Machinists and inspectors who make splined shafts, keyed hubs and grooved parts need the thickness left at the bottom of a groove. The faces of an ordinary micrometer bridge the groove and read the lands instead. They need a mechanical outside micrometer that reaches into narrow grooves, reads directly without a battery, and gives the same result in different hands.

It is held in one bare hand for minutes at a time, among oil, coolant mist and fine dirt. The user must be able to hold a reading with the thumb while drawing the tool off the work, take up wear, and reset zero with the pin spanner already in the tool kit, which fits a 1.5 mm hole.

This is a middle-priced tool: accuracy sells it, but it competes on price. We make 5,000 a year. We turn, mill, grind, lap, heat-treat, plate and paint, and have regular suppliers of castings, forgings, stampings, extrusions, mouldings, powder-metal parts, springs and standard hardware.

| Need | Target or limit |
|---|---|
| Range; reading | 0–25 mm; 0.01 mm |
| Error at 20 °C | 4 µm |
| Groove to enter | 2.5 mm wide, 4 mm deep |
| Reach in from the work's edge | 28 mm |
| Measuring force | 5–10 N |
| Frame opening under 10 N | 2 µm at most |
| Lines of the 0.01 mm scale | 0.8 mm apart or more |
| Lock | under a quarter turn; shifts the reading 2 µm at most |
| Forced by hand | thimble 0.7 N m; lock 50 N at the thumb |
| Knock, sideways | 100 N on a measuring tip or on the far end |
| Size, fully open | 210 × 85 × 25 mm |
| Mass | 300 g |

The designer's answer:

**Decisions**

1. **What the hand does to the screw.** Measuring needs only 10 N, but a thimble forced with 0.7 N m sets the strength. On an M8 × 0.5 thread at friction 0.15 the thrust is 700 / (3.84 × 0.194) = 940 N. It passes through the tips, anvil, frame, barrel, nut and spindle, and it tries to pull barrel and nut out of their press fits.

2. **Round tips that may turn.** Blades enter narrower grooves, but the spindle must then be kept from turning. A 2.5 mm groove does not need that. I use carbide rod 2.5 mm thick, brazed 5 mm deep into anvil and spindle and ground to 2 mm, standing out 5 mm. A 100 N knock bends the 2 mm root with 100 × 4.7 / 0.785 = 600 MPa, well inside what carbide bears. Carbide also wears slowly on a face of only 2.5 mm².

3. **A frame sized by micrometres.** The throat is 58 mm wide and 32.5 mm deep. It holds the 25 mm range, two 5 mm tips, a 10 mm anvil and 12.7 mm of spindle still standing out when open. The frame is 7 mm thick, with a base 29.5 mm deep and arms about 17 mm wide. Under 10 N, with the base's window and the arms' recesses taken as running the full length:
   - base: 10 × 47.25² × 75 / (210,000 × 12,090) = 0.7 µm
   - two arms: 2 × 10 × 45³ / (3 × 210,000 × 2,640) = 1.1 µm

   Grey iron, at about 110 GPa, would open 3.4 µm at this size. Cutting from plate means milling a 16.5 mm boss's thickness down to 7 mm nearly everywhere. So the frame is a C45 drop forging.

4. **Half a millimetre a turn.** A 1 mm lead needs 100 divisions. At 0.8 mm spacing that is a thimble 25.5 mm across, over the 25 mm limit. A 0.5 mm lead needs 50, and the 15.4 mm edge spaces them 0.97 mm apart. The 6.49 mm shank enters through the nut from the rear: an M7 × 0.5 nut has a 6.46 mm core and would stop it, so the thread is M8.

5. **Guide and nut in one barrel.** A guide bored in the frame would leave the nut to be lined up separately. A steel barrel carries a 14 mm guide and the nut's seat, cut in one chucking. It is pressed and bonded into the frame's boss, and the guide is honed afterwards, because pressing closes it. The phosphor-bronze nut has 11.5 mm of thread, filled at every reading to within a third of a turn. Three slits make fingers, which a brass wear nut closes with its cone.

6. **Two ways to zero.** The thimble sits on a 1:10 taper clamped by the ratchet body, so it can be reset coarsely. For fine zero the sleeve turns on the barrel. Three bowed strips, 16 × 5 × 0.8 mm, press outward with an estimated 160 N each, still to be tested. At friction 0.16 they hold 3 × 160 × 0.16 × 6.5 = 500 N mm, meant for the kit's pin spanner, which fits the sleeve's 1.5 mm hole, and not for fingers.

7. **Force from a spring, not from feel.** A plain friction drive slips at a torque that follows its oil film. I use two rings with eight saw teeth, pressed together by a spring of 0.8 N/mm compressed 3.2 mm, so 2.6 N. Friction raises the ratchet's slipping torque but also the thread's resistance, so the two partly cancel. I estimate 5.3 to 7.2 N at the tips when greased. The steep tooth flanks drive the spindle back without slipping.

8. **A lock that pushes across the reading.** A 4 mm cam pin beside the shank would reach 7.25 mm from the axis, leaving 1 mm of the boss and cutting through the barrel's press fit. A radial M5 × 0.5 screw takes only a round hole out of that fit. It closes a 0.05 mm gap and 0.005 mm of play: 0.055 / 0.5 × 360 = 40°. The shank moves sideways, not along the scale. The point is 42CrMo4 at 30 HRC, softer than the hardened shank. An O-ring under the lever's hub keeps the lever where it is left.

9. **Keeping the hand off the steel.** A frame 5 K warmer than the work grows 58 × 11.5 × 10⁻⁶ × 5 = 3.3 µm across the throat, nearly the whole error limit. Two ABS shields, 2.5 mm thick, cover the grip. How far the frame still warms over minutes in the hand isn't shown: it must be timed on a gauge block, and the shields enlarged if the drift is too great.

**Making 5,000 a year**

- Frame: forged with 5° draft, recessed arms and 1 mm of stock on both seats; a window punched in the base; seats and bores machined; painted with seats and bores masked.
- Anvil, spindle: O1 tool steel, turned, hardened, brazed and ground. The spindle's thread is ground and lapped to its nut.
- Barrel, sleeve, thimble, ratchet body, knob: free-cutting steel, turned. The barrel is blackened, the others satin-chromed, so fits leave room for plating.
- Main nut, wear nut: turned and tapped, with slits and slots open to a cutter.
- Lock screw: turned, its hexagon milled, then blackened.
- Ratchet rings: sintered and hardened, with teeth, ears and flats formed in the press.
- Lever: die-cast zinc, parted through its blade.
- Shields: moulded; a symmetric outline lets one tool serve both sides.
- Sleeve springs: stamped and formed. Ratchet spring: coiled.
- Bought: carbide rod, O-ring 5 × 1, M2 washer, M2 and M2.5 screws.

**Assembly**

1. Braze the rods into the hardened anvil and spindle, heating only the noses; grind.
2. Press anvil and barrel into the frame, the barrel with retaining compound, and let it cure. Drill and tap for the lock, then hone the guide.
3. Grease the three strips into their recesses, slide on the sleeve, press in the main nut and start the wear nut.
4. Lap spindle and nut together, wash, oil, screw in from the rear and take up play.
5. Put spring and pawl ring in the greased knob. Fit ratchet ring, knob, washer and screw to the body, with thread locker.
6. Set the thimble at zero and clamp it with the ratchet body.
7. Lay on the O-ring, run the lock screw to touch, and fit the lever in its nearest step. Fit the shields.
8. Finish and lap the faces, trim zero, and check force and readings on gauge blocks.

**Check against the brief**

| Target | Verdict |
|---|---|
| Range, reading | Met: 25 mm, 0.01 mm |
| Error 4 µm | To be tested after lapping |
| Groove | Met: 2 mm across for 4.7 mm |
| Reach 28 mm | Met: 32.5 mm |
| Force 5–10 N | To be tested; estimated 5.3–7.2 N greased and 9.7 N if run quite dry, where a ratchet spring of 1.05 N/mm would give 12.7 N. That is so near both limits that it must be tried greased and dry |
| Frame opening | Met by calculation: 1.8 µm at most, with window and recesses |
| Scale lines | Met: 0.97 mm |
| Lock | Swing met: 40°, 25–55° between units; shift to be tested |
| Thimble forced | Met by calculation for the barrel, not yet shown for the main nut: the barrel's press fit holds an estimated 3.5 kN at mid tolerance, but 0.55 kN, too little for 940 N, with bore and spigot both at their loose limits. So the barrel is also bonded in with retaining compound. Even alone this carries only 940 / (π × 12 × 15) = 1.7 MPa, and such compounds hold over 10 MPa. The nut takes the same thrust on its press fit alone: its hold at the loose limits must be worked out before release, and the nut bonded too if that is under 940 N |
| Lock forced | Closing met by calculation: 66 MPa in the lever, 41 MPa shear in the thread. Opening met by calculation: 50 × 13 / 4.3 = 151 N bears on the lever's zinc stop. On 0.5 mm² that would be 300 MPa, and die-cast zinc yields at about 220 MPa, so the stop is 1.07 mm wide and bears 0.95 mm deep in its track: 151 / 1.02 = 148 MPa. Its root bends with about 151 × 1.3 / 1.22 = 160 MPa |
| Knocks | Met by calculation: 600 MPa in the tip, where carbide bears over 2,000 MPa; 284 MPa in the ratchet's stem, or 100 × 10.3 / 2.92 = 353 MPa with the blow at the knob's very end, where cold-drawn 11SMnPb30 yields at about 400 MPa. This holds provided the ratchet body is clamped with about 1 kN, which keeps its thin stud out of bending; the torque for that is still to be set |
| Size | Met: 190 × 74 × 22.3 mm |
| Mass 300 g | Met: about 289 g |
| Middle price | Not costed; parts and assembly must be priced at 5,000 a year before release |

The frame is about 152 g of the mass. Solid, it would be about 204 g and the tool 341 g. Taking the excess by thinning it to about 5.5 mm would open it nearly 2 µm, with no reserve left, so a window of 36 × 17 mm is punched through the middle of the base instead, under the shields. It leaves 3.5 mm of metal beside the shield screws' holes and saves 604 × 7 × 0.00785 = 33 g. Recesses 2 mm deep, forged into both faces of the arms, save another 4 × 584 × 0.00785 = 18 g. The 11 g in hand allow for a forging about 0.4 mm too thick, so it must be ordered to that limit.

Other trade-offs:
- The sleeve has 0.15 mm of end float, so it must be held against the boss while zero is set.
- Nothing stops the spindle past 25 mm; it can be screwed right out for cleaning.
- The spindle has no seals, only close fits, oil and the thimble's overlap. Against coolant mist and fine dirt this stays open: it needs a trial in both, and a wiper at the barrel's nose if grit gets in.

design.py (build123d, millimetres) builds the pieces and their assembly, and ends with product, the parts list, where each made piece names the folder of its shop programs. Its other words: bodies: what moves as one, the first standing still; joins: how the copies of a body hold; joints: a tree, each at 0 in the pose drawn; holds_by: the pair that keeps a setting, or hand, or load; stops: copies that meet at the end of a range; followers: pushed along until they touch; springs: their two ends; order: each copy with the way it comes from, and how far; show: about six seconds of the product at work; stands: false if it is held, hung or bolted down; comes_out: pulls right out; yearly: how many are made in a year; spec: the ratings, loads, sizes and flows of such a product.

FILE: design.py
"""Small-tip outside micrometer, 0-25 mm, 0.01 mm, standing at a reading of 6.00."""
from math import cos, degrees, pi, radians, sin, sqrt, tan

from build123d import *


# Measuring system. Places along the spindle are counted from the middle of the throat.
RANGE, READING, LEAD, DIVISIONS = 25, 6, 0.5, 50
AXIS_HEIGHT = 65
TIP_D, TIP_OUT = 2, 5  # ground true to the shank after brazing; the face is ground to length and lapped
ROD_D, TIP_IN, TIP_STOCK, BRAZE_GAP = 2.5, 5, 0.5, 0.05  # carbide rod, its socket and the stock on its face
GUIDE_D, SHANK_D, NOSE_CHAMFER = 6.5, 6.49, 0.6  # standard 6.5 spindle, less its play in the honed guide
SCREW_D = 8  # M8 x 0.5 measuring thread
TICK_DEPTH = 0.08  # 90 degree vee
ANVIL_TIGHT, BARREL_TIGHT, NUT_TIGHT = 0.016, 0.03, 0.04  # interference of the press fits
EDGE, LEAD_IN = 0.3, 1.5

# Frame
FRAME_T, DRAFT, FRAME_EDGE_R = 7, 5, 1.5  # thickness and forging draft
THROAT_X, THROAT_DEPTH, THROAT_R = 29, 32.5, 11
FRAME_DEPTH, HEEL_R, FLANK_ANGLE = 62, 24, 10
WAIST_X, WAIST_DEPTH = 44.5, 12.5
ARM_X, ARM_TOP, SCOOP_R, KNEE_R, NECK_R = 37.5, 4.2, 10, 2.5, 10
BOSS_D, BOSS_END, BOSS_BLEND, BOSS_SHOULDER = 16.5, 46, 2, 4.5
ANVIL_SEAT, PAD_DEPTH = -29.5, 4
BOSS_BORE = 12
SEAT_STOCK, PAD_RAMP, PAD_R = 1, 1.5, 3  # forged on the boss's end and the anvil's seat, and milled off
ANVIL_BORE, ANVIL_REAMED, ANVIL_DRILLED, REAM_STOCK = 4, 5.4, 6, 0.2
LOCK_X, LOCK_SPOT_D = 37.3, 9
LOCK_SPOT_Z, LOCK_CLEAR_D = 7.4, 5.2
WINDOW_L, WINDOW_H, WINDOW_R, WINDOW_Y = 36, 17, 3, -47.5  # punched through the base, under the shields
DISH, DISH_W, DISH_DEPTH, DISH_SLOPE = [(37.85, -32), (38.5, -45)], 10, 2, 30  # recess in each face of the arms: its middle and lower end

# Anvil and spindle
ANVIL_L = 10
ANVIL_SHANK_L = 5.2
ANVIL_FACE = ANVIL_SEAT + ANVIL_L + TIP_OUT
SPINDLE_X = ANVIL_FACE + READING + TIP_OUT
SHANK_L, SCREW_END, SPINDLE_L = 53, 98.5, 107
TAPER_D, TAPER = 7.1, 0.1  # 1:10 seat of the thimble; both cones are ground to one gauge
STUD_D, STUD_PITCH, STUD_L, STUD_TAPPED = 4, 0.7, 7, 7.2  # M4

# Barrel; its nose guides the spindle
BARREL_X = 28.2
BARREL_L, GUIDE_L, BARREL_CLEAR_D, BARREL_PLAY, UNDERCUT_L = 49, 14, 8.4, 0.05, 1
SPIGOT_L = BOSS_END - BARREL_X
NUT_SEAT_D, NUT_SEAT_L = 10.5, 12
RECESS_Z, RECESS_L, RECESS_W, RECESS_R, RECESS_FLOOR = 27.3, 17, 5.5, 1.2, 5
LEAVES, LEAF_L, LEAF_W, LEAF_T = 3, 16, 5, 0.8  # they centre the sleeve
LEAF_R, LEAF_BEND, LEAF_FREE = 10, 3, 4.5

# Main nut and wear nut
NUT_X = BARREL_X + BARREL_L - NUT_SEAT_L
NUT_L, NUT_OD, FLANGE_END = 23.5, 14, 13.5
NUT_CLEAR_D = 8.2  # no thread lies inside the seat, where the press fit would close it
TAIL_D, TAIL_CORE_D, TAIL_THREAD = 11, 10.2, (15.3, 19.5)  # M11 x 0.5, eight turns
CONE_L, CONE_END_D = 3, 9.2
SLITS, SLIT_W = 3, 1
WEAR_L, WEAR_TAPPED, WEAR_BORED, SLOT_W, SLOT_DEPTH = 8.5, 5.5, 6.4, 2, 1

# Sleeve
THIMBLE_BORE, THIMBLE_PLAY = 15, 0.2
SLEEVE_D, ZERO_Z = THIMBLE_BORE - THIMBLE_PLAY, 3
SLEEVE_FLOAT = 0.15  # the sleeve stands against the boss and clears the main nut's flange
SLEEVE_BORE, SLEEVE_L = 13, BARREL_L - SPIGOT_L - SLEEVE_FLOAT
TICK_START, TICK_SHORT, TICK_LONG = 3, 18, 27  # degrees from the datum line
DATUM_L = ZERO_Z + RANGE + 1
SPANNER_D = 1.5
SLEEVE_HOLE_Z = 2  # spanner hole at the back

# Thimble
THIMBLE_X = BOSS_END + ZERO_Z + READING
THIMBLE_D, THIMBLE_L, THIMBLE_EDGE_D, BEVEL = 17.4, 49.5, SLEEVE_D + 2 * EDGE, 10
BEVEL_L = (THIMBLE_D - THIMBLE_EDGE_D) / 2 / tan(radians(BEVEL))
GRIP_D, GRIP, GRIP_STARTS, THIMBLE_END_D = 18, (26.5, 48), 48, 11
KNURL_ANGLE, KNURL_DEPTH = 30, 0.25  # rolled diamond knurls of thimble and knob
MARK_SHORT, MARK_LONG = 3.2, 5.2
THIMBLE_DEPTH = 41

# Ratchet, packed with light grease; lengths are counted from the thimble's end
RATCHET_X = THIMBLE_X + THIMBLE_L
NECK_D, COLLAR_L, COLLAR_HOLE_Z, COLLAR_HOLE_ANGLE, COLLAR_HOLE_DEPTH = 8.7, 3.5, 1.7, 58, 2
KNOB_Z, KNOB_L, KNOB_D, KNOB_GRIP, KNOB_STARTS, KNOB_END_D = 3.6, 13.9, 9.5, (3.6, 13), 36, 7.7
KNOB_MOUTH, KNOB_BORE, KNOB_STEP, KNOB_FLOOR, KNOB_SINK_D = 7.2, 6.2, 8.2, 14.4, 5.2
PILOT_END, SEAT_D, SEAT_END, STEM_D, STEM_END = 5.4, 3.9, 7.2, 3.1, 15.5  # the ring's seat has flats as far apart as the stem is thick
RING_D, RING_L, RATCHET_PLAY, RING_PLAY = 7, 2, 0.1, 0.2
EARS_L, EAR_W, PAWL_TRAVEL = 6.7, 1.8, 0.8
TEETH, TOOTH_H, TOOTH_LAND, FLANK_LEAN = 8, 0.6, 0.05, 1
PAWL_BACK = PILOT_END + 2 * RING_L + TOOTH_H
COIL_D, COIL_WIRE, COIL_TURNS, COIL_FREE, COIL_L = 5.8, 0.45, 3.35, 7.6, KNOB_FLOOR - PAWL_BACK  # 0.8 N/mm
WASHER_BORE, WASHER_D, WASHER_T = 2.2, 5, 0.3  # ISO 7089 M2, the knob's thrust washer

# Lock
LOCK_D, LOCK_PITCH, LOCK_L, LOCK_GAP = 5, 0.5, 6.9, 0.05
DOG_D, DOG_L, LOCK_THREAD_L = 3.5, 0.4, 3.3
HEX_AF, HEX_PLAY, SOCKET_L = 4.5, 0.05, 2  # the lever's twelve-point socket slips on the hexagon in steps of 30 degrees
HEX_R = HEX_AF / 2 / cos(radians(30))
CORD_D = 1  # O-ring of 90 Shore on the screw's neck; the hub squeezes it a fifth, and it holds the lever with 45 N mm or more
LOCK_Z = SHANK_D / 2 + LOCK_GAP
HUB_Z = LOCK_Z + LOCK_L - SOCKET_L
LEVER_ANGLE, HUB_D, HUB_TOP_D = 32, 8, 5.9  # the open lever's angle keeps both ends of the track clear of the barrel's bore
HUB_H, HUB_WEB, BLADE_Z = 2.2, 1, 0.6
BLADE = [(2.9, 2.15), (8, 1.55), (12.5, 0.55)]  # reach from the pivot, half width
LEVER_L = 13
LUG_R, LUG_W, LUG_H, LUG_START, LUG_ARC = 4.3, 1.1, 1.75, 19, 24  # stop of the open lever, under its blade
TRACK_W, TRACK_DEPTH, TRACK_ARC = 1.5, 1.25, 97
TRACK_START = LEVER_ANGLE + LUG_START - degrees((TRACK_W - LUG_W) / 2 / LUG_R)
LOCK_SHUT = 360 * (LOCK_GAP + (GUIDE_D - SHANK_D) / 2) / LOCK_PITCH

# Heat shields
SHIELD_TOP, SHIELD_TOP_X, SHIELD_X, SHIELD_KNEE, SHIELD_TOE, SHIELD_FOOT_X = 37.7, 26.7, 35.4, 58, 60, 26.5
SHIELD_T, SHIELD_EDGE_R, LIP_X, LIP_PLAY = 2.5, 1, 33, 0.8
SHIELD_HOLES = [(-22.75, -50.8), (22.75, -50.8)]
SINK_D, HEAD_SUNK = 5.4, 0.3

# Bought screws: thread, pitch, length, head diameter, head height
LEVER_SCREW = (2.5, 0.45, 4, 5, 2.1)  # ISO 7045
KNOB_SCREW = (2, 0.4, 3, 4, 1.6)  # ISO 7045
SHIELD_SCREW = (2.5, 0.45, 5, 4.7, 1.5)  # ISO 7046
LOCK_TAPPED, STEM_TAPPED = 3.7, 3.7


def half_section(*points):
    """A face to revolve about Z, from (diameter, z) corners."""
    with BuildSketch(Plane.XZ) as section:
        Polygon(*[(d / 2, z) for d, z in points], align=None)
    return section.sketch


def point_length(d):
    return d / 2 / tan(radians(59))


def tap_drill(d, pitch, tapped):
    """Diameter and full depth of the hole under a blind thread."""
    return round(d - pitch, 2), tapped + 1.6 * pitch


def blind_hole(face, way, d, depth, drill_d, drill_depth):
    """Half section of a tapped or reamed hole that goes from z = face along way, with its drill's point."""
    points = [(0, 0), (d, 0), (d, depth), (drill_d, depth), (drill_d, drill_depth), (0, drill_depth + point_length(drill_d))]
    return half_section(*[(dia, face + way * z) for dia, z in points])


def tip_socket(face, way):
    return half_section((0, face), (ROD_D + BRAZE_GAP, face), (ROD_D + BRAZE_GAP, face + way * TIP_IN), (0, face + way * TIP_IN))


def taper_d(z):
    return TAPER_D - TAPER * (z - SCREW_END)


def cone_d(from_end):
    return CONE_END_D + (TAIL_CORE_D - CONE_END_D) * from_end / CONE_L


def near(vertices, *points):
    return [vertices.sort_by_distance((*p, 0))[0] for p in points]


def stop_arc(start, sweep):
    """An arc about the lever's pivot, clockwise from start degrees right of straight down."""
    return Edge.make_circle(LUG_R, start_angle=start - 90 - sweep, end_angle=start - 90)


def knurled(blank, d, start, end, starts):
    """The blank with its largest diameter rolled into staggered rows of diamonds."""
    root = d / 2 - KNURL_DEPTH
    half = pi * root / starts
    rows = round((end - start) * tan(radians(KNURL_ANGLE)) / half)
    step, land = (end - start) / rows, 0.98
    with BuildPart() as diamond:
        with BuildSketch(Plane.YZ.offset(root - 0.05)) as foot:
            Polygon((-land * half, 0), (0, -land * step), (land * half, 0), (0, land * step), align=None)
        loft([foot.sketch, Vertex(d / 2, 0, 0)])
    with BuildPart() as grip:
        add(blank)
        Cylinder(root, 4 * end, mode=Mode.INTERSECT)
        add([Rot(Z=360 * (k + row / 2) / starts) * Pos(Z=start + row * step) * diamond.part for row in range(1, rows) for k in range(starts)])
    return grip.part


def frame_outline():
    heel = WAIST_X + (FRAME_DEPTH - WAIST_DEPTH) * tan(radians(FLANK_ANGLE))
    scoop_top = sqrt(SCOOP_R**2 - (SCOOP_R - WAIST_X + ARM_X) ** 2) - WAIST_DEPTH
    forged_end, top = BOSS_END + SEAT_STOCK, BOSS_D
    pad = [(-THROAT_X, -PAD_DEPTH), (ANVIL_SEAT + SEAT_STOCK, PAD_RAMP - PAD_DEPTH)]
    with BuildSketch() as outline:
        with BuildLine():
            line = Polyline((-WAIST_X, -WAIST_DEPTH), (-heel, -FRAME_DEPTH), (heel, -FRAME_DEPTH), (WAIST_X, -WAIST_DEPTH),
                            (forged_end, -BOSS_SHOULDER), (forged_end, top), (THROAT_X, top), (THROAT_X, -THROAT_DEPTH),
                            (-THROAT_X, -THROAT_DEPTH), *pad, (ANVIL_SEAT + SEAT_STOCK, top), (-ARM_X, top), (-ARM_X, scoop_top))
            RadiusArc(line @ 1, line @ 0, SCOOP_R)
        make_face()
        fillet(near(outline.vertices(), (heel, -FRAME_DEPTH), (-heel, -FRAME_DEPTH)), HEEL_R)
        fillet(near(outline.vertices(), (THROAT_X, -THROAT_DEPTH), (-THROAT_X, -THROAT_DEPTH)), THROAT_R)
        fillet(near(outline.vertices(), (WAIST_X, -WAIST_DEPTH), (forged_end, -BOSS_SHOULDER)), NECK_R)
        fillet(near(outline.vertices(), (-WAIST_X, -WAIST_DEPTH)), KNEE_R)
        fillet(near(outline.vertices(), *pad), PAD_R)
    return outline.sketch


def make_forging():
    """The frame as it leaves the dies: parted at z = 0, the spindle's axis along X."""
    with BuildPart() as blank:
        with BuildSketch(Plane.YZ), Locations((ARM_TOP, 0)):  # anvil arm, round on top
            SlotOverall(2 * FRAME_DEPTH, FRAME_T, align=(Align.MAX, Align.CENTER))
        extrude(amount=-FRAME_DEPTH)
        with BuildSketch(Plane.YZ) as section:  # boss, blended into its arm
            Rectangle(2 * FRAME_DEPTH, FRAME_T, align=(Align.MAX, Align.CENTER))
            Circle(BOSS_D / 2)
            fillet(section.vertices().filter_by_position(Axis.X, -BOSS_D / 2, 0), BOSS_BLEND)
        extrude(amount=FRAME_DEPTH)
    with BuildPart() as forging:
        extrude(frame_outline(), BOSS_D / 2 + 1, taper=DRAFT)
        walls = forging.part.shell()
        add(blank.part, mode=Mode.INTERSECT)
        skin = blank.part.shell()
        rim = forging.edges().filter_by(lambda e: (e @ 0.5).Z > 0.1 and max(walls.distance_to(e @ 0.5), skin.distance_to(e @ 0.5)) < 1e-3)
        fillet(rim, FRAME_EDGE_R)
        with BuildSketch(Plane.XY.offset(FRAME_T / 2)):  # recesses of the arms
            for side in (-1, 1):
                SlotCenterPoint(*[(side * x, y) for x, y in DISH], DISH_W)
        extrude(amount=-DISH_DEPTH, taper=DISH_SLOPE, mode=Mode.SUBTRACT)
        mirror(about=Plane.XY)
    return forging.part


def make_frame():
    forging = make_forging()
    with BuildPart() as frame:
        add(forging)
        with BuildSketch():  # milled: the boss's end and the anvil's seat
            with Locations((BOSS_END, 0)):
                Rectangle(BOSS_D, 2 * WAIST_DEPTH, align=(Align.MIN, Align.CENTER))
            with Locations((ANVIL_SEAT, -PAD_DEPTH)):
                Rectangle(BOSS_D, BOSS_D, align=Align.MIN)
        extrude(amount=BOSS_D, both=True, mode=Mode.SUBTRACT)
        with BuildSketch():
            with Locations((0, WINDOW_Y)):
                RectangleRounded(WINDOW_L, WINDOW_H, WINDOW_R)
        extrude(amount=FRAME_T, both=True, mode=Mode.SUBTRACT)
        with Locations(Plane.YZ.offset(BOSS_END)):
            CounterSinkHole(BOSS_BORE / 2, (BOSS_BORE + EDGE) / 2, BOSS_END, 90)
        with Locations(Plane.YZ.offset(ANVIL_SEAT)):
            CounterSinkHole(ANVIL_BORE / 2, ANVIL_BORE / 2 + EDGE, ANVIL_REAMED, 90)
        seat = blind_hole(ANVIL_SEAT, -1, ANVIL_BORE, ANVIL_REAMED, ANVIL_BORE - REAM_STOCK, ANVIL_DRILLED)
        revolve(Plane.YZ * seat, Axis.X, mode=Mode.SUBTRACT)
        with Locations((LOCK_X, 0, BOSS_D / 2)):
            CounterBoreHole(LOCK_CLEAR_D / 2, LOCK_SPOT_D / 2, BOSS_D / 2 - LOCK_SPOT_Z, BOSS_D / 2)
        with BuildSketch(Plane((LOCK_X, 0, LOCK_SPOT_Z - TRACK_DEPTH))):
            SlotArc(stop_arc(TRACK_START, TRACK_ARC), TRACK_W)
        extrude(amount=BOSS_D, mode=Mode.SUBTRACT)
        with Locations(*SHIELD_HOLES):
            Hole(SHIELD_SCREW[0] / 2)
    return frame.part


def make_tip():
    end = TIP_IN + TIP_OUT
    with BuildPart() as tip:
        revolve(half_section((0, 0), (ROD_D, 0), (ROD_D, TIP_IN), (TIP_D, TIP_IN + EDGE), (TIP_D, end), (0, end)), Axis.Z)
        chamfer(tip.edges().filter_by(GeomType.CIRCLE).sort_by(Axis.Z)[-1], 0.1)
    return tip.part


def make_anvil():
    shank = ANVIL_BORE + ANVIL_TIGHT
    with BuildPart() as anvil:
        revolve(half_section((0, -ANVIL_SHANK_L), (shank - EDGE, -ANVIL_SHANK_L), (shank, -ANVIL_SHANK_L + 0.5), (shank, 0), (SHANK_D, 0),
                             (SHANK_D, ANVIL_L - NOSE_CHAMFER), (SHANK_D - 2 * NOSE_CHAMFER, ANVIL_L), (0, ANVIL_L)), Axis.Z)
        revolve(tip_socket(ANVIL_L, -1), Axis.Z, mode=Mode.SUBTRACT)
    return anvil.part


def make_spindle():
    # Shank and thread are hardened and ground; the thread is then lapped to its nut.
    with BuildPart() as spindle:
        revolve(half_section((0, 0), (SHANK_D - 2 * NOSE_CHAMFER, 0), (SHANK_D, NOSE_CHAMFER), (SHANK_D, SHANK_L),
                             (SCREW_D, SHANK_L + (SCREW_D - SHANK_D) / 2), (SCREW_D, SCREW_END - (SCREW_D - TAPER_D) / 2),
                             (TAPER_D, SCREW_END), (taper_d(SPINDLE_L), SPINDLE_L), (0, SPINDLE_L)), Axis.Z)
        revolve(tip_socket(0, 1), Axis.Z, mode=Mode.SUBTRACT)
        revolve(blind_hole(SPINDLE_L, -1, STUD_D, STUD_TAPPED, *tap_drill(STUD_D, STUD_PITCH, STUD_TAPPED)), Axis.Z, mode=Mode.SUBTRACT)
    return spindle.part


def make_barrel():
    # The lock's hole is drilled and tapped, and the guide honed, after the barrel is pressed into the frame.
    spigot, body, seat_z = BOSS_BORE + BARREL_TIGHT, SLEEVE_BORE - BARREL_PLAY, BARREL_L - NUT_SEAT_L - EDGE
    undercut = SPIGOT_L - UNDERCUT_L
    with BuildPart() as barrel:
        revolve(half_section((GUIDE_D, 0), (spigot - EDGE, 0), (spigot, LEAD_IN), (spigot, undercut), (spigot - EDGE, undercut),
                             (spigot - EDGE, SPIGOT_L), (body, SPIGOT_L), (body, BARREL_L - EDGE), (body - 2 * EDGE, BARREL_L),
                             (NUT_SEAT_D + 2 * EDGE, BARREL_L), (NUT_SEAT_D, BARREL_L - EDGE), (NUT_SEAT_D, seat_z), (BARREL_CLEAR_D, seat_z),
                             (BARREL_CLEAR_D, GUIDE_L + point_length(BARREL_CLEAR_D - GUIDE_D)), (GUIDE_D, GUIDE_L)), Axis.Z)
        with Locations(Plane.YZ.offset(BOSS_BORE) * Pos(0, LOCK_X - BARREL_X)):
            Hole(LOCK_D / 2, BOSS_BORE)
        with BuildSketch(Plane.YZ.offset(RECESS_FLOOR)):
            with Locations((0, RECESS_Z)):
                RectangleRounded(RECESS_W, RECESS_L, RECESS_R)
        recess = extrude(amount=RECESS_W, mode=Mode.PRIVATE)
        with PolarLocations(0, LEAVES):
            add(recess, mode=Mode.SUBTRACT)
    return barrel.part


def make_sleeve_spring():
    """A strip bowed about its middle; its ends stand on z = 0."""
    half = radians(LEAF_BEND / 2)
    leg = LEAF_L / 2 - (LEAF_R + LEAF_T / 2) * half
    centre = leg * sin(half) - LEAF_R * cos(half)
    with BuildPart() as leaf:
        with BuildSketch(Plane.XZ):
            with BuildLine():
                ends = []
                for r in (LEAF_R, LEAF_R + LEAF_T):
                    bow = CenterArc((0, centre), r, 90 - LEAF_BEND / 2, LEAF_BEND)
                    ends.append([Line(bow @ t, bow @ t + (bow % t) * way * leg) @ 1 for t, way in ((0, -1), (1, 1))])
                for inner, outer in zip(*ends):
                    Line(inner, outer)
            make_face()
        extrude(amount=LEAF_W / 2, both=True)
    return leaf.part


def make_main_nut():
    seat, (start, end) = NUT_SEAT_D + NUT_TIGHT, TAIL_THREAD
    lead_in = (TAIL_D - TAIL_CORE_D) / 2
    with BuildPart() as nut:
        revolve(half_section((NUT_CLEAR_D, 0), (seat - EDGE, 0), (seat, LEAD_IN), (seat, NUT_SEAT_L), (NUT_OD, NUT_SEAT_L), (NUT_OD, FLANGE_END),
                             (TAIL_CORE_D, FLANGE_END), (TAIL_CORE_D, start), (TAIL_D, start), (TAIL_D, end), (TAIL_CORE_D, end + lead_in),
                             (TAIL_CORE_D, NUT_L - CONE_L), (CONE_END_D, NUT_L), (SCREW_D, NUT_L), (SCREW_D, NUT_SEAT_L), (NUT_CLEAR_D, NUT_SEAT_L)), Axis.Z)
        with BuildSketch(Plane.YZ):
            SlotCenterPoint((0, NUT_L), (0, start), SLIT_W)
        slit = extrude(amount=NUT_OD / 2, mode=Mode.PRIVATE)
        with PolarLocations(0, SLITS):
            add(slit, mode=Mode.SUBTRACT)
    return nut.part


def make_wear_nut():
    core = TAIL_D - LEAD
    with BuildPart() as nut:
        revolve(half_section((TAIL_D, 0), (NUT_OD - 2 * EDGE, 0), (NUT_OD, EDGE), (NUT_OD, WEAR_L), (CONE_END_D, WEAR_L),
                             (cone_d(WEAR_L - WEAR_BORED), WEAR_BORED), (core, WEAR_BORED), (core, WEAR_TAPPED), (TAIL_D, WEAR_TAPPED)), Axis.Z)
        with Locations((0, 0, WEAR_L)):
            Box(2 * NUT_OD, SLOT_W, 2 * SLOT_DEPTH, mode=Mode.SUBTRACT)
    return nut.part


def sleeve_ticks():
    """Place, first and last angle of each tick: millimetres below the datum line, halves above it."""
    whole = [(ZERO_Z + mm, TICK_START, TICK_SHORT if mm % 5 else TICK_LONG) for mm in range(RANGE + 1)]
    return whole + [(ZERO_Z + mm + LEAD, -TICK_SHORT, -TICK_START) for mm in range(RANGE)]

def make_sleeve():
    root, rim, w = SLEEVE_D - 2 * TICK_DEPTH, SLEEVE_D + 2 * TICK_DEPTH, 2 * TICK_DEPTH
    with BuildPart() as sleeve:
        revolve(half_section((SLEEVE_BORE + 2 * EDGE, 0), (SLEEVE_D, 0), (SLEEVE_D, SLEEVE_L), (SLEEVE_BORE, SLEEVE_L), (SLEEVE_BORE, EDGE)), Axis.Z)
        ticks = [revolve(Rot(Z=first) * half_section((root, z), (rim, z - w), (rim, z + w)), Axis.Z, last - first, mode=Mode.PRIVATE)
                 for z, first, last in sleeve_ticks()]
        add(ticks, mode=Mode.SUBTRACT)
        with BuildSketch():  # datum line
            Polygon((root / 2, 0), (rim / 2, -w), (rim / 2, w), align=None)
        extrude(amount=DATUM_L, mode=Mode.SUBTRACT)
        with Locations(Plane((-SLEEVE_D / 2, 0, SLEEVE_HOLE_Z), z_dir=(-1, 0, 0))):
            Hole(SPANNER_D / 2, SLEEVE_D / 2)
    return sleeve.part

def smooth_thimble():
    on_spindle = THIMBLE_X - SPINDLE_X
    bevel = Pos(THIMBLE_EDGE_D / 2, 0) * Rot(Y=BEVEL)
    with BuildPart() as thimble:
        revolve(half_section((THIMBLE_BORE, 0), (THIMBLE_EDGE_D, 0), (THIMBLE_D, BEVEL_L), (THIMBLE_D, GRIP[0] - EDGE), (GRIP_D, GRIP[0]),
                             (GRIP_D, GRIP[1] - EDGE), (GRIP_D - 2 * EDGE, GRIP[1]), (THIMBLE_END_D, THIMBLE_L), (taper_d(on_spindle + THIMBLE_L), THIMBLE_L),
                             (taper_d(on_spindle + THIMBLE_DEPTH), THIMBLE_DEPTH), (THIMBLE_BORE, THIMBLE_DEPTH)), Axis.Z)
        with BuildSketch(bevel * Pos(Z=-EDGE), mode=Mode.PRIVATE) as vee:
            Polygon((-TICK_DEPTH, 0), (TICK_DEPTH, -2 * TICK_DEPTH), (TICK_DEPTH, 2 * TICK_DEPTH), align=None)
        short, long = (extrude(vee.sketch, length + EDGE, mode=Mode.PRIVATE) for length in (MARK_SHORT, MARK_LONG))
        add([Rot(Z=360 * k / DIVISIONS) * (short if k % 5 else long) for k in range(DIVISIONS)], mode=Mode.SUBTRACT)
    return thimble.part


def make_thimble():
    return knurled(smooth_thimble(), GRIP_D, *GRIP, GRIP_STARTS)


def make_ratchet_body():
    relief, pilot = STUD_D - 1.5 * STUD_PITCH, KNOB_MOUTH - RATCHET_PLAY
    with BuildPart() as body:
        revolve(half_section((0, -STUD_L), (relief, -STUD_L), (STUD_D, -STUD_L + 0.5), (STUD_D, -1.5), (relief, -1.5), (relief, 0),
                             (NECK_D, 0), (NECK_D, COLLAR_L), (pilot, COLLAR_L), (pilot, PILOT_END), (SEAT_D, PILOT_END),
                             (SEAT_D, SEAT_END), (STEM_D, SEAT_END), (STEM_D, STEM_END), (0, STEM_END)), Axis.Z)
        with Locations((0, 0, PILOT_END)), GridLocations(0, STEM_D + SEAT_D, 1, 2):
            Box(SEAT_D, SEAT_D, SEAT_END - PILOT_END, align=(Align.CENTER, Align.CENTER, Align.MIN), mode=Mode.SUBTRACT)
        d, pitch = KNOB_SCREW[:2]
        revolve(blind_hole(STEM_END, -1, d, STEM_TAPPED, *tap_drill(d, pitch, STEM_TAPPED)), Axis.Z, mode=Mode.SUBTRACT)
        with Locations(Plane.YZ.offset(NECK_D / 2) * Pos(0, COLLAR_HOLE_Z)):
            Hole(SPANNER_D / 2, COLLAR_HOLE_DEPTH)
    return body.part


def toothed_ring(outline, hole):
    """A ring with saw teeth on top: each ramp rises clockwise and ends in a steep flank."""
    corners = [(0, 0), (FLANK_LEAN, TOOTH_H), (360 / TEETH, 0)]
    with BuildPart() as ring:
        ends = [Face(Wire.make_polygon([(r * cos(radians(a)), r * sin(radians(a)), RING_L + z) for a, z in corners])) for r in (1, RING_D)]
        tooth = loft(ends, ruled=True, mode=Mode.PRIVATE)
        Cylinder(RING_D + 1, RING_L, align=(Align.CENTER, Align.CENTER, Align.MIN))
        with PolarLocations(0, TEETH):
            add(tooth)
        extrude(outline, RING_L + TOOTH_H - TOOTH_LAND, mode=Mode.INTERSECT)
        extrude(hole, 2 * RING_L, mode=Mode.SUBTRACT)
    return ring.part


def pawl_outlines():
    with BuildSketch() as outline:
        Circle((KNOB_BORE - RING_PLAY) / 2)
        RectangleRounded(EARS_L, EAR_W, EDGE / 2)
    return outline.sketch, Circle((STEM_D + RING_PLAY) / 2)


def ring_outlines():
    with BuildSketch() as hole:
        Circle((SEAT_D + RING_PLAY) / 2)
        Rectangle(2 * SEAT_D, STEM_D + RATCHET_PLAY, mode=Mode.INTERSECT)
    return Circle(RING_D / 2), hole.sketch


def make_pawl_ring():
    return toothed_ring(*pawl_outlines())


def make_ratchet_ring():
    return toothed_ring(*ring_outlines())


def make_ratchet_spring():
    with BuildPart() as spring:
        revolve(half_section((COIL_D - 2 * COIL_WIRE, 0), (COIL_D, 0), (COIL_D, COIL_L), (COIL_D - 2 * COIL_WIRE, COIL_L)), Axis.Z)
    return spring.part


def smooth_knob():
    step, floor, seat = (z - KNOB_Z for z in (KNOB_STEP, KNOB_FLOOR, STEM_END - RATCHET_PLAY / 2))
    hole, (start, end) = STEM_D + RATCHET_PLAY, KNOB_GRIP
    with BuildPart() as knob:
        revolve(half_section((KNOB_MOUTH, 0), (NECK_D, 0), (NECK_D, start), (KNOB_D, start + (KNOB_D - NECK_D) / 2), (KNOB_D, end),
                             (KNOB_END_D, KNOB_L), (KNOB_SINK_D, KNOB_L), (KNOB_SINK_D, seat), (hole, seat), (hole, floor),
                             (KNOB_BORE, floor), (KNOB_BORE, step), (KNOB_MOUTH, step)), Axis.Z)
        with BuildSketch():  # keyways for the pawl's ears
            Rectangle(EARS_L + RING_PLAY, EAR_W + RING_PLAY)
        extrude(amount=PAWL_BACK + PAWL_TRAVEL - KNOB_Z, mode=Mode.SUBTRACT)
    return knob.part


def make_knob():
    return knurled(smooth_knob(), KNOB_D, *KNOB_GRIP, KNOB_STARTS)


def make_knob_washer():
    with BuildPart() as washer:
        revolve(half_section((WASHER_BORE, 0), (WASHER_D, 0), (WASHER_D, WASHER_T), (WASHER_BORE, WASHER_T)), Axis.Z)
    return washer.part


def make_lock_screw():
    """At fitting it is run in by its hexagon until the point meets the shank; the lever goes on nearest to its shut place."""
    neck = LOCK_L - SOCKET_L
    with BuildPart() as screw:
        revolve(half_section((0, 0), (DOG_D, 0), (LOCK_D, DOG_L), (LOCK_D, neck), (0, neck)), Axis.Z)
        with BuildSketch(Plane.XY.offset(neck)):
            RegularPolygon(HEX_R, 6)
        extrude(amount=SOCKET_L)
        d, pitch = LEVER_SCREW[:2]
        revolve(blind_hole(LOCK_L, -1, d, LOCK_TAPPED, *tap_drill(d, pitch, LOCK_TAPPED)), Axis.Z, mode=Mode.SUBTRACT)
    return screw.part


def make_lock_ring():
    with BuildPart() as ring:
        Torus((LOCK_D + CORD_D) / 2, CORD_D / 2)
    return ring.part


def make_lever():
    """z = 0 is the floor of the socket; the die parts through the blade, which points along -Y."""
    hole, recess = LEVER_SCREW[0] + 0.2, LEVER_SCREW[3] + 0.2
    with BuildPart() as lever:
        revolve(half_section((0, -SOCKET_L), (HUB_D - EDGE, -SOCKET_L), (HUB_D, BLADE_Z), (HUB_D - 0.1, HUB_WEB + 0.2), (HUB_TOP_D, HUB_H), (0, HUB_H)), Axis.Z)
        with BuildSketch(Plane.XY.offset(BLADE_Z)):
            with BuildLine():
                side = ThreePointArc(*[(w, -reach) for reach, w in BLADE])
                TangentArc(side @ 1, (0, -LEVER_L), tangent=side % 1)
                Polyline((0, -LEVER_L), (0, -BLADE[0][0]), side @ 0)
            make_face()
        revolve(axis=Axis((0, 0, BLADE_Z), (0, 1, 0)))
        with BuildSketch(Plane.XY.offset(BLADE_Z)):
            SlotArc(stop_arc(LUG_START, LUG_ARC), LUG_W + 0.1)
        extrude(amount=-BLADE_Z - SOCKET_L - LUG_H, taper=1)
        revolve(half_section((0, 0), (hole, 0), (hole + 0.1, HUB_WEB), (recess, HUB_WEB), (recess + 0.2, 2 * HUB_H), (0, 2 * HUB_H)), Axis.Z, mode=Mode.SUBTRACT)
        with BuildSketch():
            for turn in (0, 30):
                RegularPolygon((HEX_AF + HEX_PLAY) / 2, 6, major_radius=False, rotation=turn)
        extrude(amount=-SOCKET_L, taper=-1, mode=Mode.SUBTRACT)
    return lever.part


def make_shield():
    """z = 0 lies on the frame; the lip reaches under the frame's edge, clear of it and of the other shield's lip."""
    d, frame = SHIELD_SCREW[0] + 0.4, frame_outline()
    with BuildSketch() as outline:
        with BuildLine():
            foot = Line((0, -AXIS_HEIGHT), (SHIELD_FOOT_X, -AXIS_HEIGHT))
            toe = TangentArc(foot @ 1, (SHIELD_X, -SHIELD_TOE), tangent=foot % 1)
            Polyline(toe @ 1, (SHIELD_X, -SHIELD_KNEE), (SHIELD_TOP_X, -SHIELD_TOP), (0, -SHIELD_TOP))
            mirror(about=Plane.YZ)
        make_face()
        fillet(outline.vertices().filter_by(lambda v: abs(v.X) > SHIELD_FOOT_X and v.Y > -AXIS_HEIGHT + 1), 1.5 * SHIELD_EDGE_R)
    with BuildSketch() as lip:
        add(outline.sketch)
        offset(frame, LIP_PLAY, mode=Mode.SUBTRACT)
        Rectangle(2 * LIP_X, 4 * FRAME_DEPTH, mode=Mode.INTERSECT)
    with BuildPart() as shield:
        extrude(outline.sketch, SHIELD_T)
        draft(shield.faces().filter_by(Plane.XY, reverse=True), Plane.XY, 3)
        fillet(shield.edges().group_by(Axis.Z)[-1], SHIELD_EDGE_R)
        extrude(lip.sketch, (LIP_PLAY - FRAME_T) / 2, taper=1.5)
        seat = SHIELD_T - HEAD_SUNK - 0.05
        sink = revolve(half_section((0, 0), (d, 0), (d, seat - (SINK_D - d) / 2), (SINK_D, seat), (SINK_D, SHIELD_T), (0, SHIELD_T)), Axis.Z, mode=Mode.PRIVATE)
        with Locations(*SHIELD_HOLES):
            add(sink, mode=Mode.SUBTRACT)
    return shield.part


def make_screw(d, pitch, length, head_d, head_h, countersunk=False):
    """Cross-recessed screw. z = 0 is under a pan head, and the top of a countersunk one."""
    top = 0 if countersunk else head_h
    head = [(d, -head_h), (head_d, (head_d - d) / 2 - head_h), (head_d, 0)] if countersunk else [(d, 0), (head_d, 0), (head_d, top)]
    with BuildPart() as screw:
        revolve(half_section((0, -length), (d - pitch, -length), (d, pitch / 2 - length), *head, (0, top)), Axis.Z)
        if not countersunk:
            fillet(screw.edges().group_by(Axis.Z)[-1], 0.55 * head_h)
        with BuildSketch(Plane.XZ.offset(-d / 8), Plane.YZ.offset(-d / 8)):
            Polygon((-0.6 * d, top), (-0.15 * d, top - 0.55 * d), (0.15 * d, top - 0.55 * d), (0.6 * d, top), align=None)
        extrude(amount=d / 4, mode=Mode.SUBTRACT)
    return screw.part


def on_axis(x, turn=0):
    """Z along the spindle from x, X toward the reader."""
    return Plane((x, 0, AXIS_HEIGHT), x_dir=(0, -1, 0), z_dir=(1, 0, 0)).location * Rot(Z=turn)


FRONT = Plane.XZ.location * Pos(0, AXIS_HEIGHT)
SIDES = [FRONT * Rot(Y=turn) * Pos(Z=FRAME_T / 2) for turn in (0, 180)]
LEAF_TURNS = range(0, 360, 360 // LEAVES)
LOCK = FRONT * Pos(LOCK_X, 0, LOCK_Z) * Rot(Z=LEVER_ANGLE)

if __name__ == "__main__":
    tip, leaf, shield, shield_screw = make_tip(), make_sleeve_spring(), make_shield(), make_screw(*SHIELD_SCREW, countersunk=True)
    assembly = Compound(children=[
        FRONT * make_frame(),  # Frame-1
        on_axis(ANVIL_SEAT) * make_anvil(),  # Anvil-1
        on_axis(ANVIL_SEAT + ANVIL_L - TIP_IN) * tip,  # Tip-1
        on_axis(SPINDLE_X + TIP_IN) * Rot(X=180) * tip,  # Tip-2
        on_axis(SPINDLE_X) * make_spindle(),  # Spindle-1
        on_axis(BARREL_X) * make_barrel(),  # Barrel-1
        *[on_axis(BARREL_X + RECESS_Z, turn) * Pos(RECESS_FLOOR, 0) * Rot(Y=90) * leaf for turn in LEAF_TURNS],  # Sleeve spring
        on_axis(BOSS_END) * make_sleeve(),  # Sleeve-1
        on_axis(NUT_X) * make_main_nut(),  # Main nut-1
        on_axis(NUT_X + NUT_L - WEAR_L) * make_wear_nut(),  # Wear nut-1
        on_axis(THIMBLE_X) * make_thimble(),  # Thimble-1
        on_axis(RATCHET_X, COLLAR_HOLE_ANGLE) * make_ratchet_body(),  # Ratchet body-1
        on_axis(RATCHET_X + PILOT_END, COLLAR_HOLE_ANGLE) * make_ratchet_ring(),  # Ratchet ring-1
        on_axis(RATCHET_X + PAWL_BACK, COLLAR_HOLE_ANGLE + FLANK_LEAN) * Rot(X=180) * make_pawl_ring(),  # Pawl ring-1
        on_axis(RATCHET_X + PAWL_BACK) * make_ratchet_spring(),  # Ratchet spring-1
        on_axis(RATCHET_X + KNOB_Z, COLLAR_HOLE_ANGLE + FLANK_LEAN) * make_knob(),  # Knob-1
        on_axis(RATCHET_X + STEM_END) * make_knob_washer(),  # Knob washer-1
        on_axis(RATCHET_X + STEM_END + WASHER_T) * make_screw(*KNOB_SCREW),  # Knob screw-1
        LOCK * make_lock_screw(),  # Lock screw-1
        FRONT * Pos(LOCK_X, 0, (LOCK_SPOT_Z + HUB_Z) / 2) * make_lock_ring(),  # Lock ring-1
        LOCK * Pos(Z=LOCK_L) * make_lever(),  # Lever-1
        LOCK * Pos(Z=LOCK_L + HUB_WEB) * Rot(Z=45) * make_screw(*LEVER_SCREW),  # Lever screw-1
        *[side * shield for side in SIDES],  # Shield
        *[side * Pos(x, y, SHIELD_T - HEAD_SUNK) * Rot(Z=30) * shield_screw for side in SIDES for x, y in SHIELD_HOLES],  # Shield screw
    ])


def thread(male, d, pitch, start, end):
    """A thread between two points, or between two places on the piece's Z."""
    start, end = ([0, 0, p] if isinstance(p, (int, float)) else list(p) for p in (start, end))
    return {"male": male, "d": d, "pitch": pitch, "from": start, "to": end}


def made(folder, material, finish, *threads, **more):
    return {"folder": folder, "material": material, "finish": finish, "threads": list(threads), **more}


def axis_point(x):
    return [x, 0, AXIS_HEIGHT]


def put(copies, way, travel):
    return {"put": copies.split(", "), "from": way, "travel": travel}


TURNED, TOOL_STEEL, SATIN = "free-cutting steel 11SMnPb30", "tool steel O1", "satin chrome"
RIGHT, LEFT, FORE, AFT = [1, 0, 0], [-1, 0, 0], [0, -1, 0], [0, 1, 0]
CLOSED, OPEN = -360 * READING / LEAD, 360 * (RANGE - READING) / LEAD
SCREWED_OUT = 360 * (NUT_X + NUT_L + LEAD - SPINDLE_X - SHANK_L) / LEAD  # past the scale, the spindle comes out for cleaning

product = {
    "name": "Small-tip outside micrometer 0-25 mm",
    "yearly": 5000,
    "pieces": {
        "Frame": made("frame", "steel C45", "#12557a paint"),
        "Anvil": made("anvil", TOOL_STEEL, "polished steel"),
        "Tip": {"bought": f"carbide rod {ROD_D} x {TIP_IN + TIP_OUT + TIP_STOCK}", "material": "tungsten carbide", "finish": "steel", "grams": 0.6},
        "Spindle": made("spindle", TOOL_STEEL, "polished steel", thread(True, SCREW_D, LEAD, SHANK_L, SCREW_END),
                        thread(False, STUD_D, STUD_PITCH, SPINDLE_L, SPINDLE_L - STUD_TAPPED)),
        "Barrel": made("barrel", TURNED, "blackened steel",
                       thread(False, LOCK_D, LOCK_PITCH, (BOSS_BORE / 2, 0, LOCK_X - BARREL_X), (GUIDE_D / 4, 0, LOCK_X - BARREL_X))),
        "Sleeve spring": made("sleeve_spring", "spring steel", "blackened steel", flexible=True),
        "Sleeve": made("sleeve", TURNED, SATIN),
        "Main nut": made("main_nut", "phosphor bronze", "bronze", thread(False, SCREW_D, LEAD, NUT_SEAT_L, NUT_L), thread(True, TAIL_D, LEAD, *TAIL_THREAD)),
        "Wear nut": made("wear_nut", "brass C360", "brass", thread(False, TAIL_D, LEAD, 0, WEAR_TAPPED)),
        "Thimble": made("thimble", TURNED, SATIN),
        "Ratchet body": made("ratchet_body", TURNED, SATIN, thread(True, STUD_D, STUD_PITCH, -STUD_L, -1.5)),
        "Ratchet spring": made("ratchet_spring", "spring steel", "steel"),
        "Pawl ring": made("pawl_ring", "sintered steel", "steel"),
        "Ratchet ring": made("ratchet_ring", "sintered steel", "steel"),
        "Knob": made("knob", TURNED, SATIN),
        "Knob washer": {"bought": "ISO7089 M2"},
        "Knob screw": {"bought": "ISO7045 M2x3"},
        "Lock screw": made("lock_screw", "alloy steel 42CrMo4", "blackened steel", thread(True, LOCK_D, LOCK_PITCH, 0, LOCK_THREAD_L)),
        "Lock ring": {"bought": f"ORING {LOCK_D}x{CORD_D}", "material": "rubber NBR"},
        "Lever": made("lever", "zinc", SATIN),
        "Lever screw": {"bought": "ISO7045 M2.5x4", "finish": "blackened steel"},
        "Shield": made("shield", "ABS", "#262223 plastic"),
        "Shield screw": {"bought": "ISO 7046 cross countersunk screw M2.5x5", "material": "steel", "finish": "blackened steel", "grams": 0.25,
                         "threads": [thread(True, *SHIELD_SCREW[:2], -SHIELD_SCREW[4], -SHIELD_SCREW[2])]},
    },
    "bodies": {
        "frame": ["Frame-1"],  # with the wear nut, which is turned only at service
        "sleeve": ["Sleeve-1"],
        "spindle": ["Spindle-1", "Tip-2", "Thimble-1", "Ratchet body-1", "Ratchet ring-1", "Knob washer-1", "Knob screw-1"],
        "knob": ["Knob-1", "Ratchet spring-1"],
        "pawl": ["Pawl ring-1"],
        "lock": ["Lock screw-1", "Lock ring-1", "Lever-1", "Lever screw-1"],
    },
    "joins": [
        ["Tip-1", "Anvil-1", "solder"], ["Tip-2", "Spindle-1", "solder"],  # silver braze, by induction at the nose only, after hardening
        ["Anvil-1", "Frame-1", "press"], ["Barrel-1", "Frame-1", "press"], ["Main nut-1", "Barrel-1", "press"],  # the barrel with retaining compound
        ["Knob screw-1", "Ratchet body-1", "glue"],  # thread locker, as the knob turns under its washer
    ],
    "joints": [
        {"name": "measure", "type": "screw", "on": "frame", "moves": "spindle", "at": axis_point(NUT_X), "axis": RIGHT, "pitch": LEAD,
         "range": [CLOSED, SCREWED_OUT], "comes_out": True, "holds_by": ["Lock screw-1", "Spindle-1"]},
        # The knob slips clockwise only; turned back, the teeth's steep flanks take the spindle along
        {"name": "ratchet", "type": "hinge", "on": "spindle", "moves": "knob", "at": axis_point(RATCHET_X + STEM_END), "axis": RIGHT},
        {"name": "click", "type": "slide", "on": "knob", "moves": "pawl", "at": axis_point(RATCHET_X + PAWL_BACK), "axis": RIGHT,
         "range": [0, PAWL_TRAVEL]},
        # The lever shuts where the point meets the shank; its track leaves 38 degrees more, and after wear it is moved on by one point.
        {"name": "lock", "type": "screw", "on": "frame", "moves": "lock", "at": [LOCK_X, -LOCK_SPOT_Z, AXIS_HEIGHT], "axis": AFT,
         "pitch": LOCK_PITCH, "range": [0, LOCK_SHUT], "holds_by": ["Lock ring-1", "Frame-1"]},
        {"name": "zero", "type": "hinge", "on": "frame", "moves": "sleeve", "at": axis_point(BOSS_END), "axis": RIGHT,
         "holds_by": ["Sleeve spring-1", "Sleeve-1"]},
    ],
    "stops": [
        {"joint": "measure", "at": CLOSED, "between": ["Tip-2", "Tip-1"]},
        {"joint": "lock", "at": LOCK_SHUT, "between": ["Lock screw-1", "Spindle-1"]},
        {"joint": "lock", "at": 0, "between": ["Lever-1", "Frame-1"]},
    ],
    "followers": [{"joint": "click", "between": ["Pawl ring-1", "Ratchet ring-1"], "toward": -1}],
    "springs": [{"copy": "Ratchet spring-1", "from": ["pawl", axis_point(RATCHET_X + PAWL_BACK)], "to": ["knob", axis_point(RATCHET_X + KNOB_FLOOR)]}],

    "order": [
        {"group": "anvil", "steps": [{"put": ["Anvil-1"]}, put("Tip-1", RIGHT, 10)]},
        {"group": "spindle", "steps": [{"put": ["Spindle-1"]}, put("Tip-2", LEFT, 10)]},
        {"group": "knob", "steps": [{"put": ["Knob-1"]}, put("Ratchet spring-1", LEFT, 20), put("Pawl ring-1", LEFT, 15)]},
        {"group": "ratchet", "steps": [{"put": ["Ratchet body-1"]}, put("Ratchet ring-1", RIGHT, 15), put("@knob", RIGHT, 20),
                                       put("Knob washer-1", RIGHT, 10), put("Knob screw-1", RIGHT, 10)]},
        {"put": ["Frame-1"]},
        put("@anvil", RIGHT, 12),
        put("Barrel-1", RIGHT, 30),
        *[put(f"Sleeve spring-{k}", [0, -cos(radians(turn)), -sin(radians(turn))], 10) for k, turn in enumerate(LEAF_TURNS, 1)],  # stuck in with grease
        put("Sleeve-1", RIGHT, 40),
        put("Main nut-1", RIGHT, 15),
        put("Wear nut-1", RIGHT, 15),
        put("@spindle", RIGHT, 105),
        put("Thimble-1", RIGHT, 55),
        put("@ratchet", RIGHT, 15),
        put("Lock ring-1", FORE, 10),
        put("Lock screw-1", FORE, 12),
        put("Lever-1", FORE, 10),
        put("Lever screw-1", FORE, 10),
        put("Shield-1", FORE, 12),
        put("Shield screw-1, Shield screw-2", FORE, 10),
        put("Shield-2", AFT, 12),
        put("Shield screw-3, Shield screw-4", AFT, 10),
    ],
    "show": [
        {"move": {"measure": OPEN}, "seconds": 1.8},
        {"move": {"measure": CLOSED}, "seconds": 2.2},
        {"move": {"ratchet": -3 * 360 / TEETH}, "seconds": 1},
        {"move": {"lock": LOCK_SHUT}, "seconds": 0.6},
        {"move": {"lock": 0}, "seconds": 0.5},
        {"move": {"measure": 0}, "seconds": 0.9},
    ],
    "stands": False,

    "spec": {"size": [170, None, 74], "loads": [
        {"on": "Tip-1", "newtons": 10, "way": LEFT, "at": axis_point(ANVIL_FACE)},  # measuring force
        {"joint": "measure", "newton_metres": 0.7}, {"joint": "lock", "newtons": 50},  # thimble and lever forced by hand
        {"on": "Tip-1", "newtons": 100, "way": AFT, "at": axis_point(ANVIL_FACE)},  # knocks
        {"on": "Knob-1", "newtons": 100, "way": AFT, "at": axis_point(RATCHET_X + STEM_END)},
    ]},
}
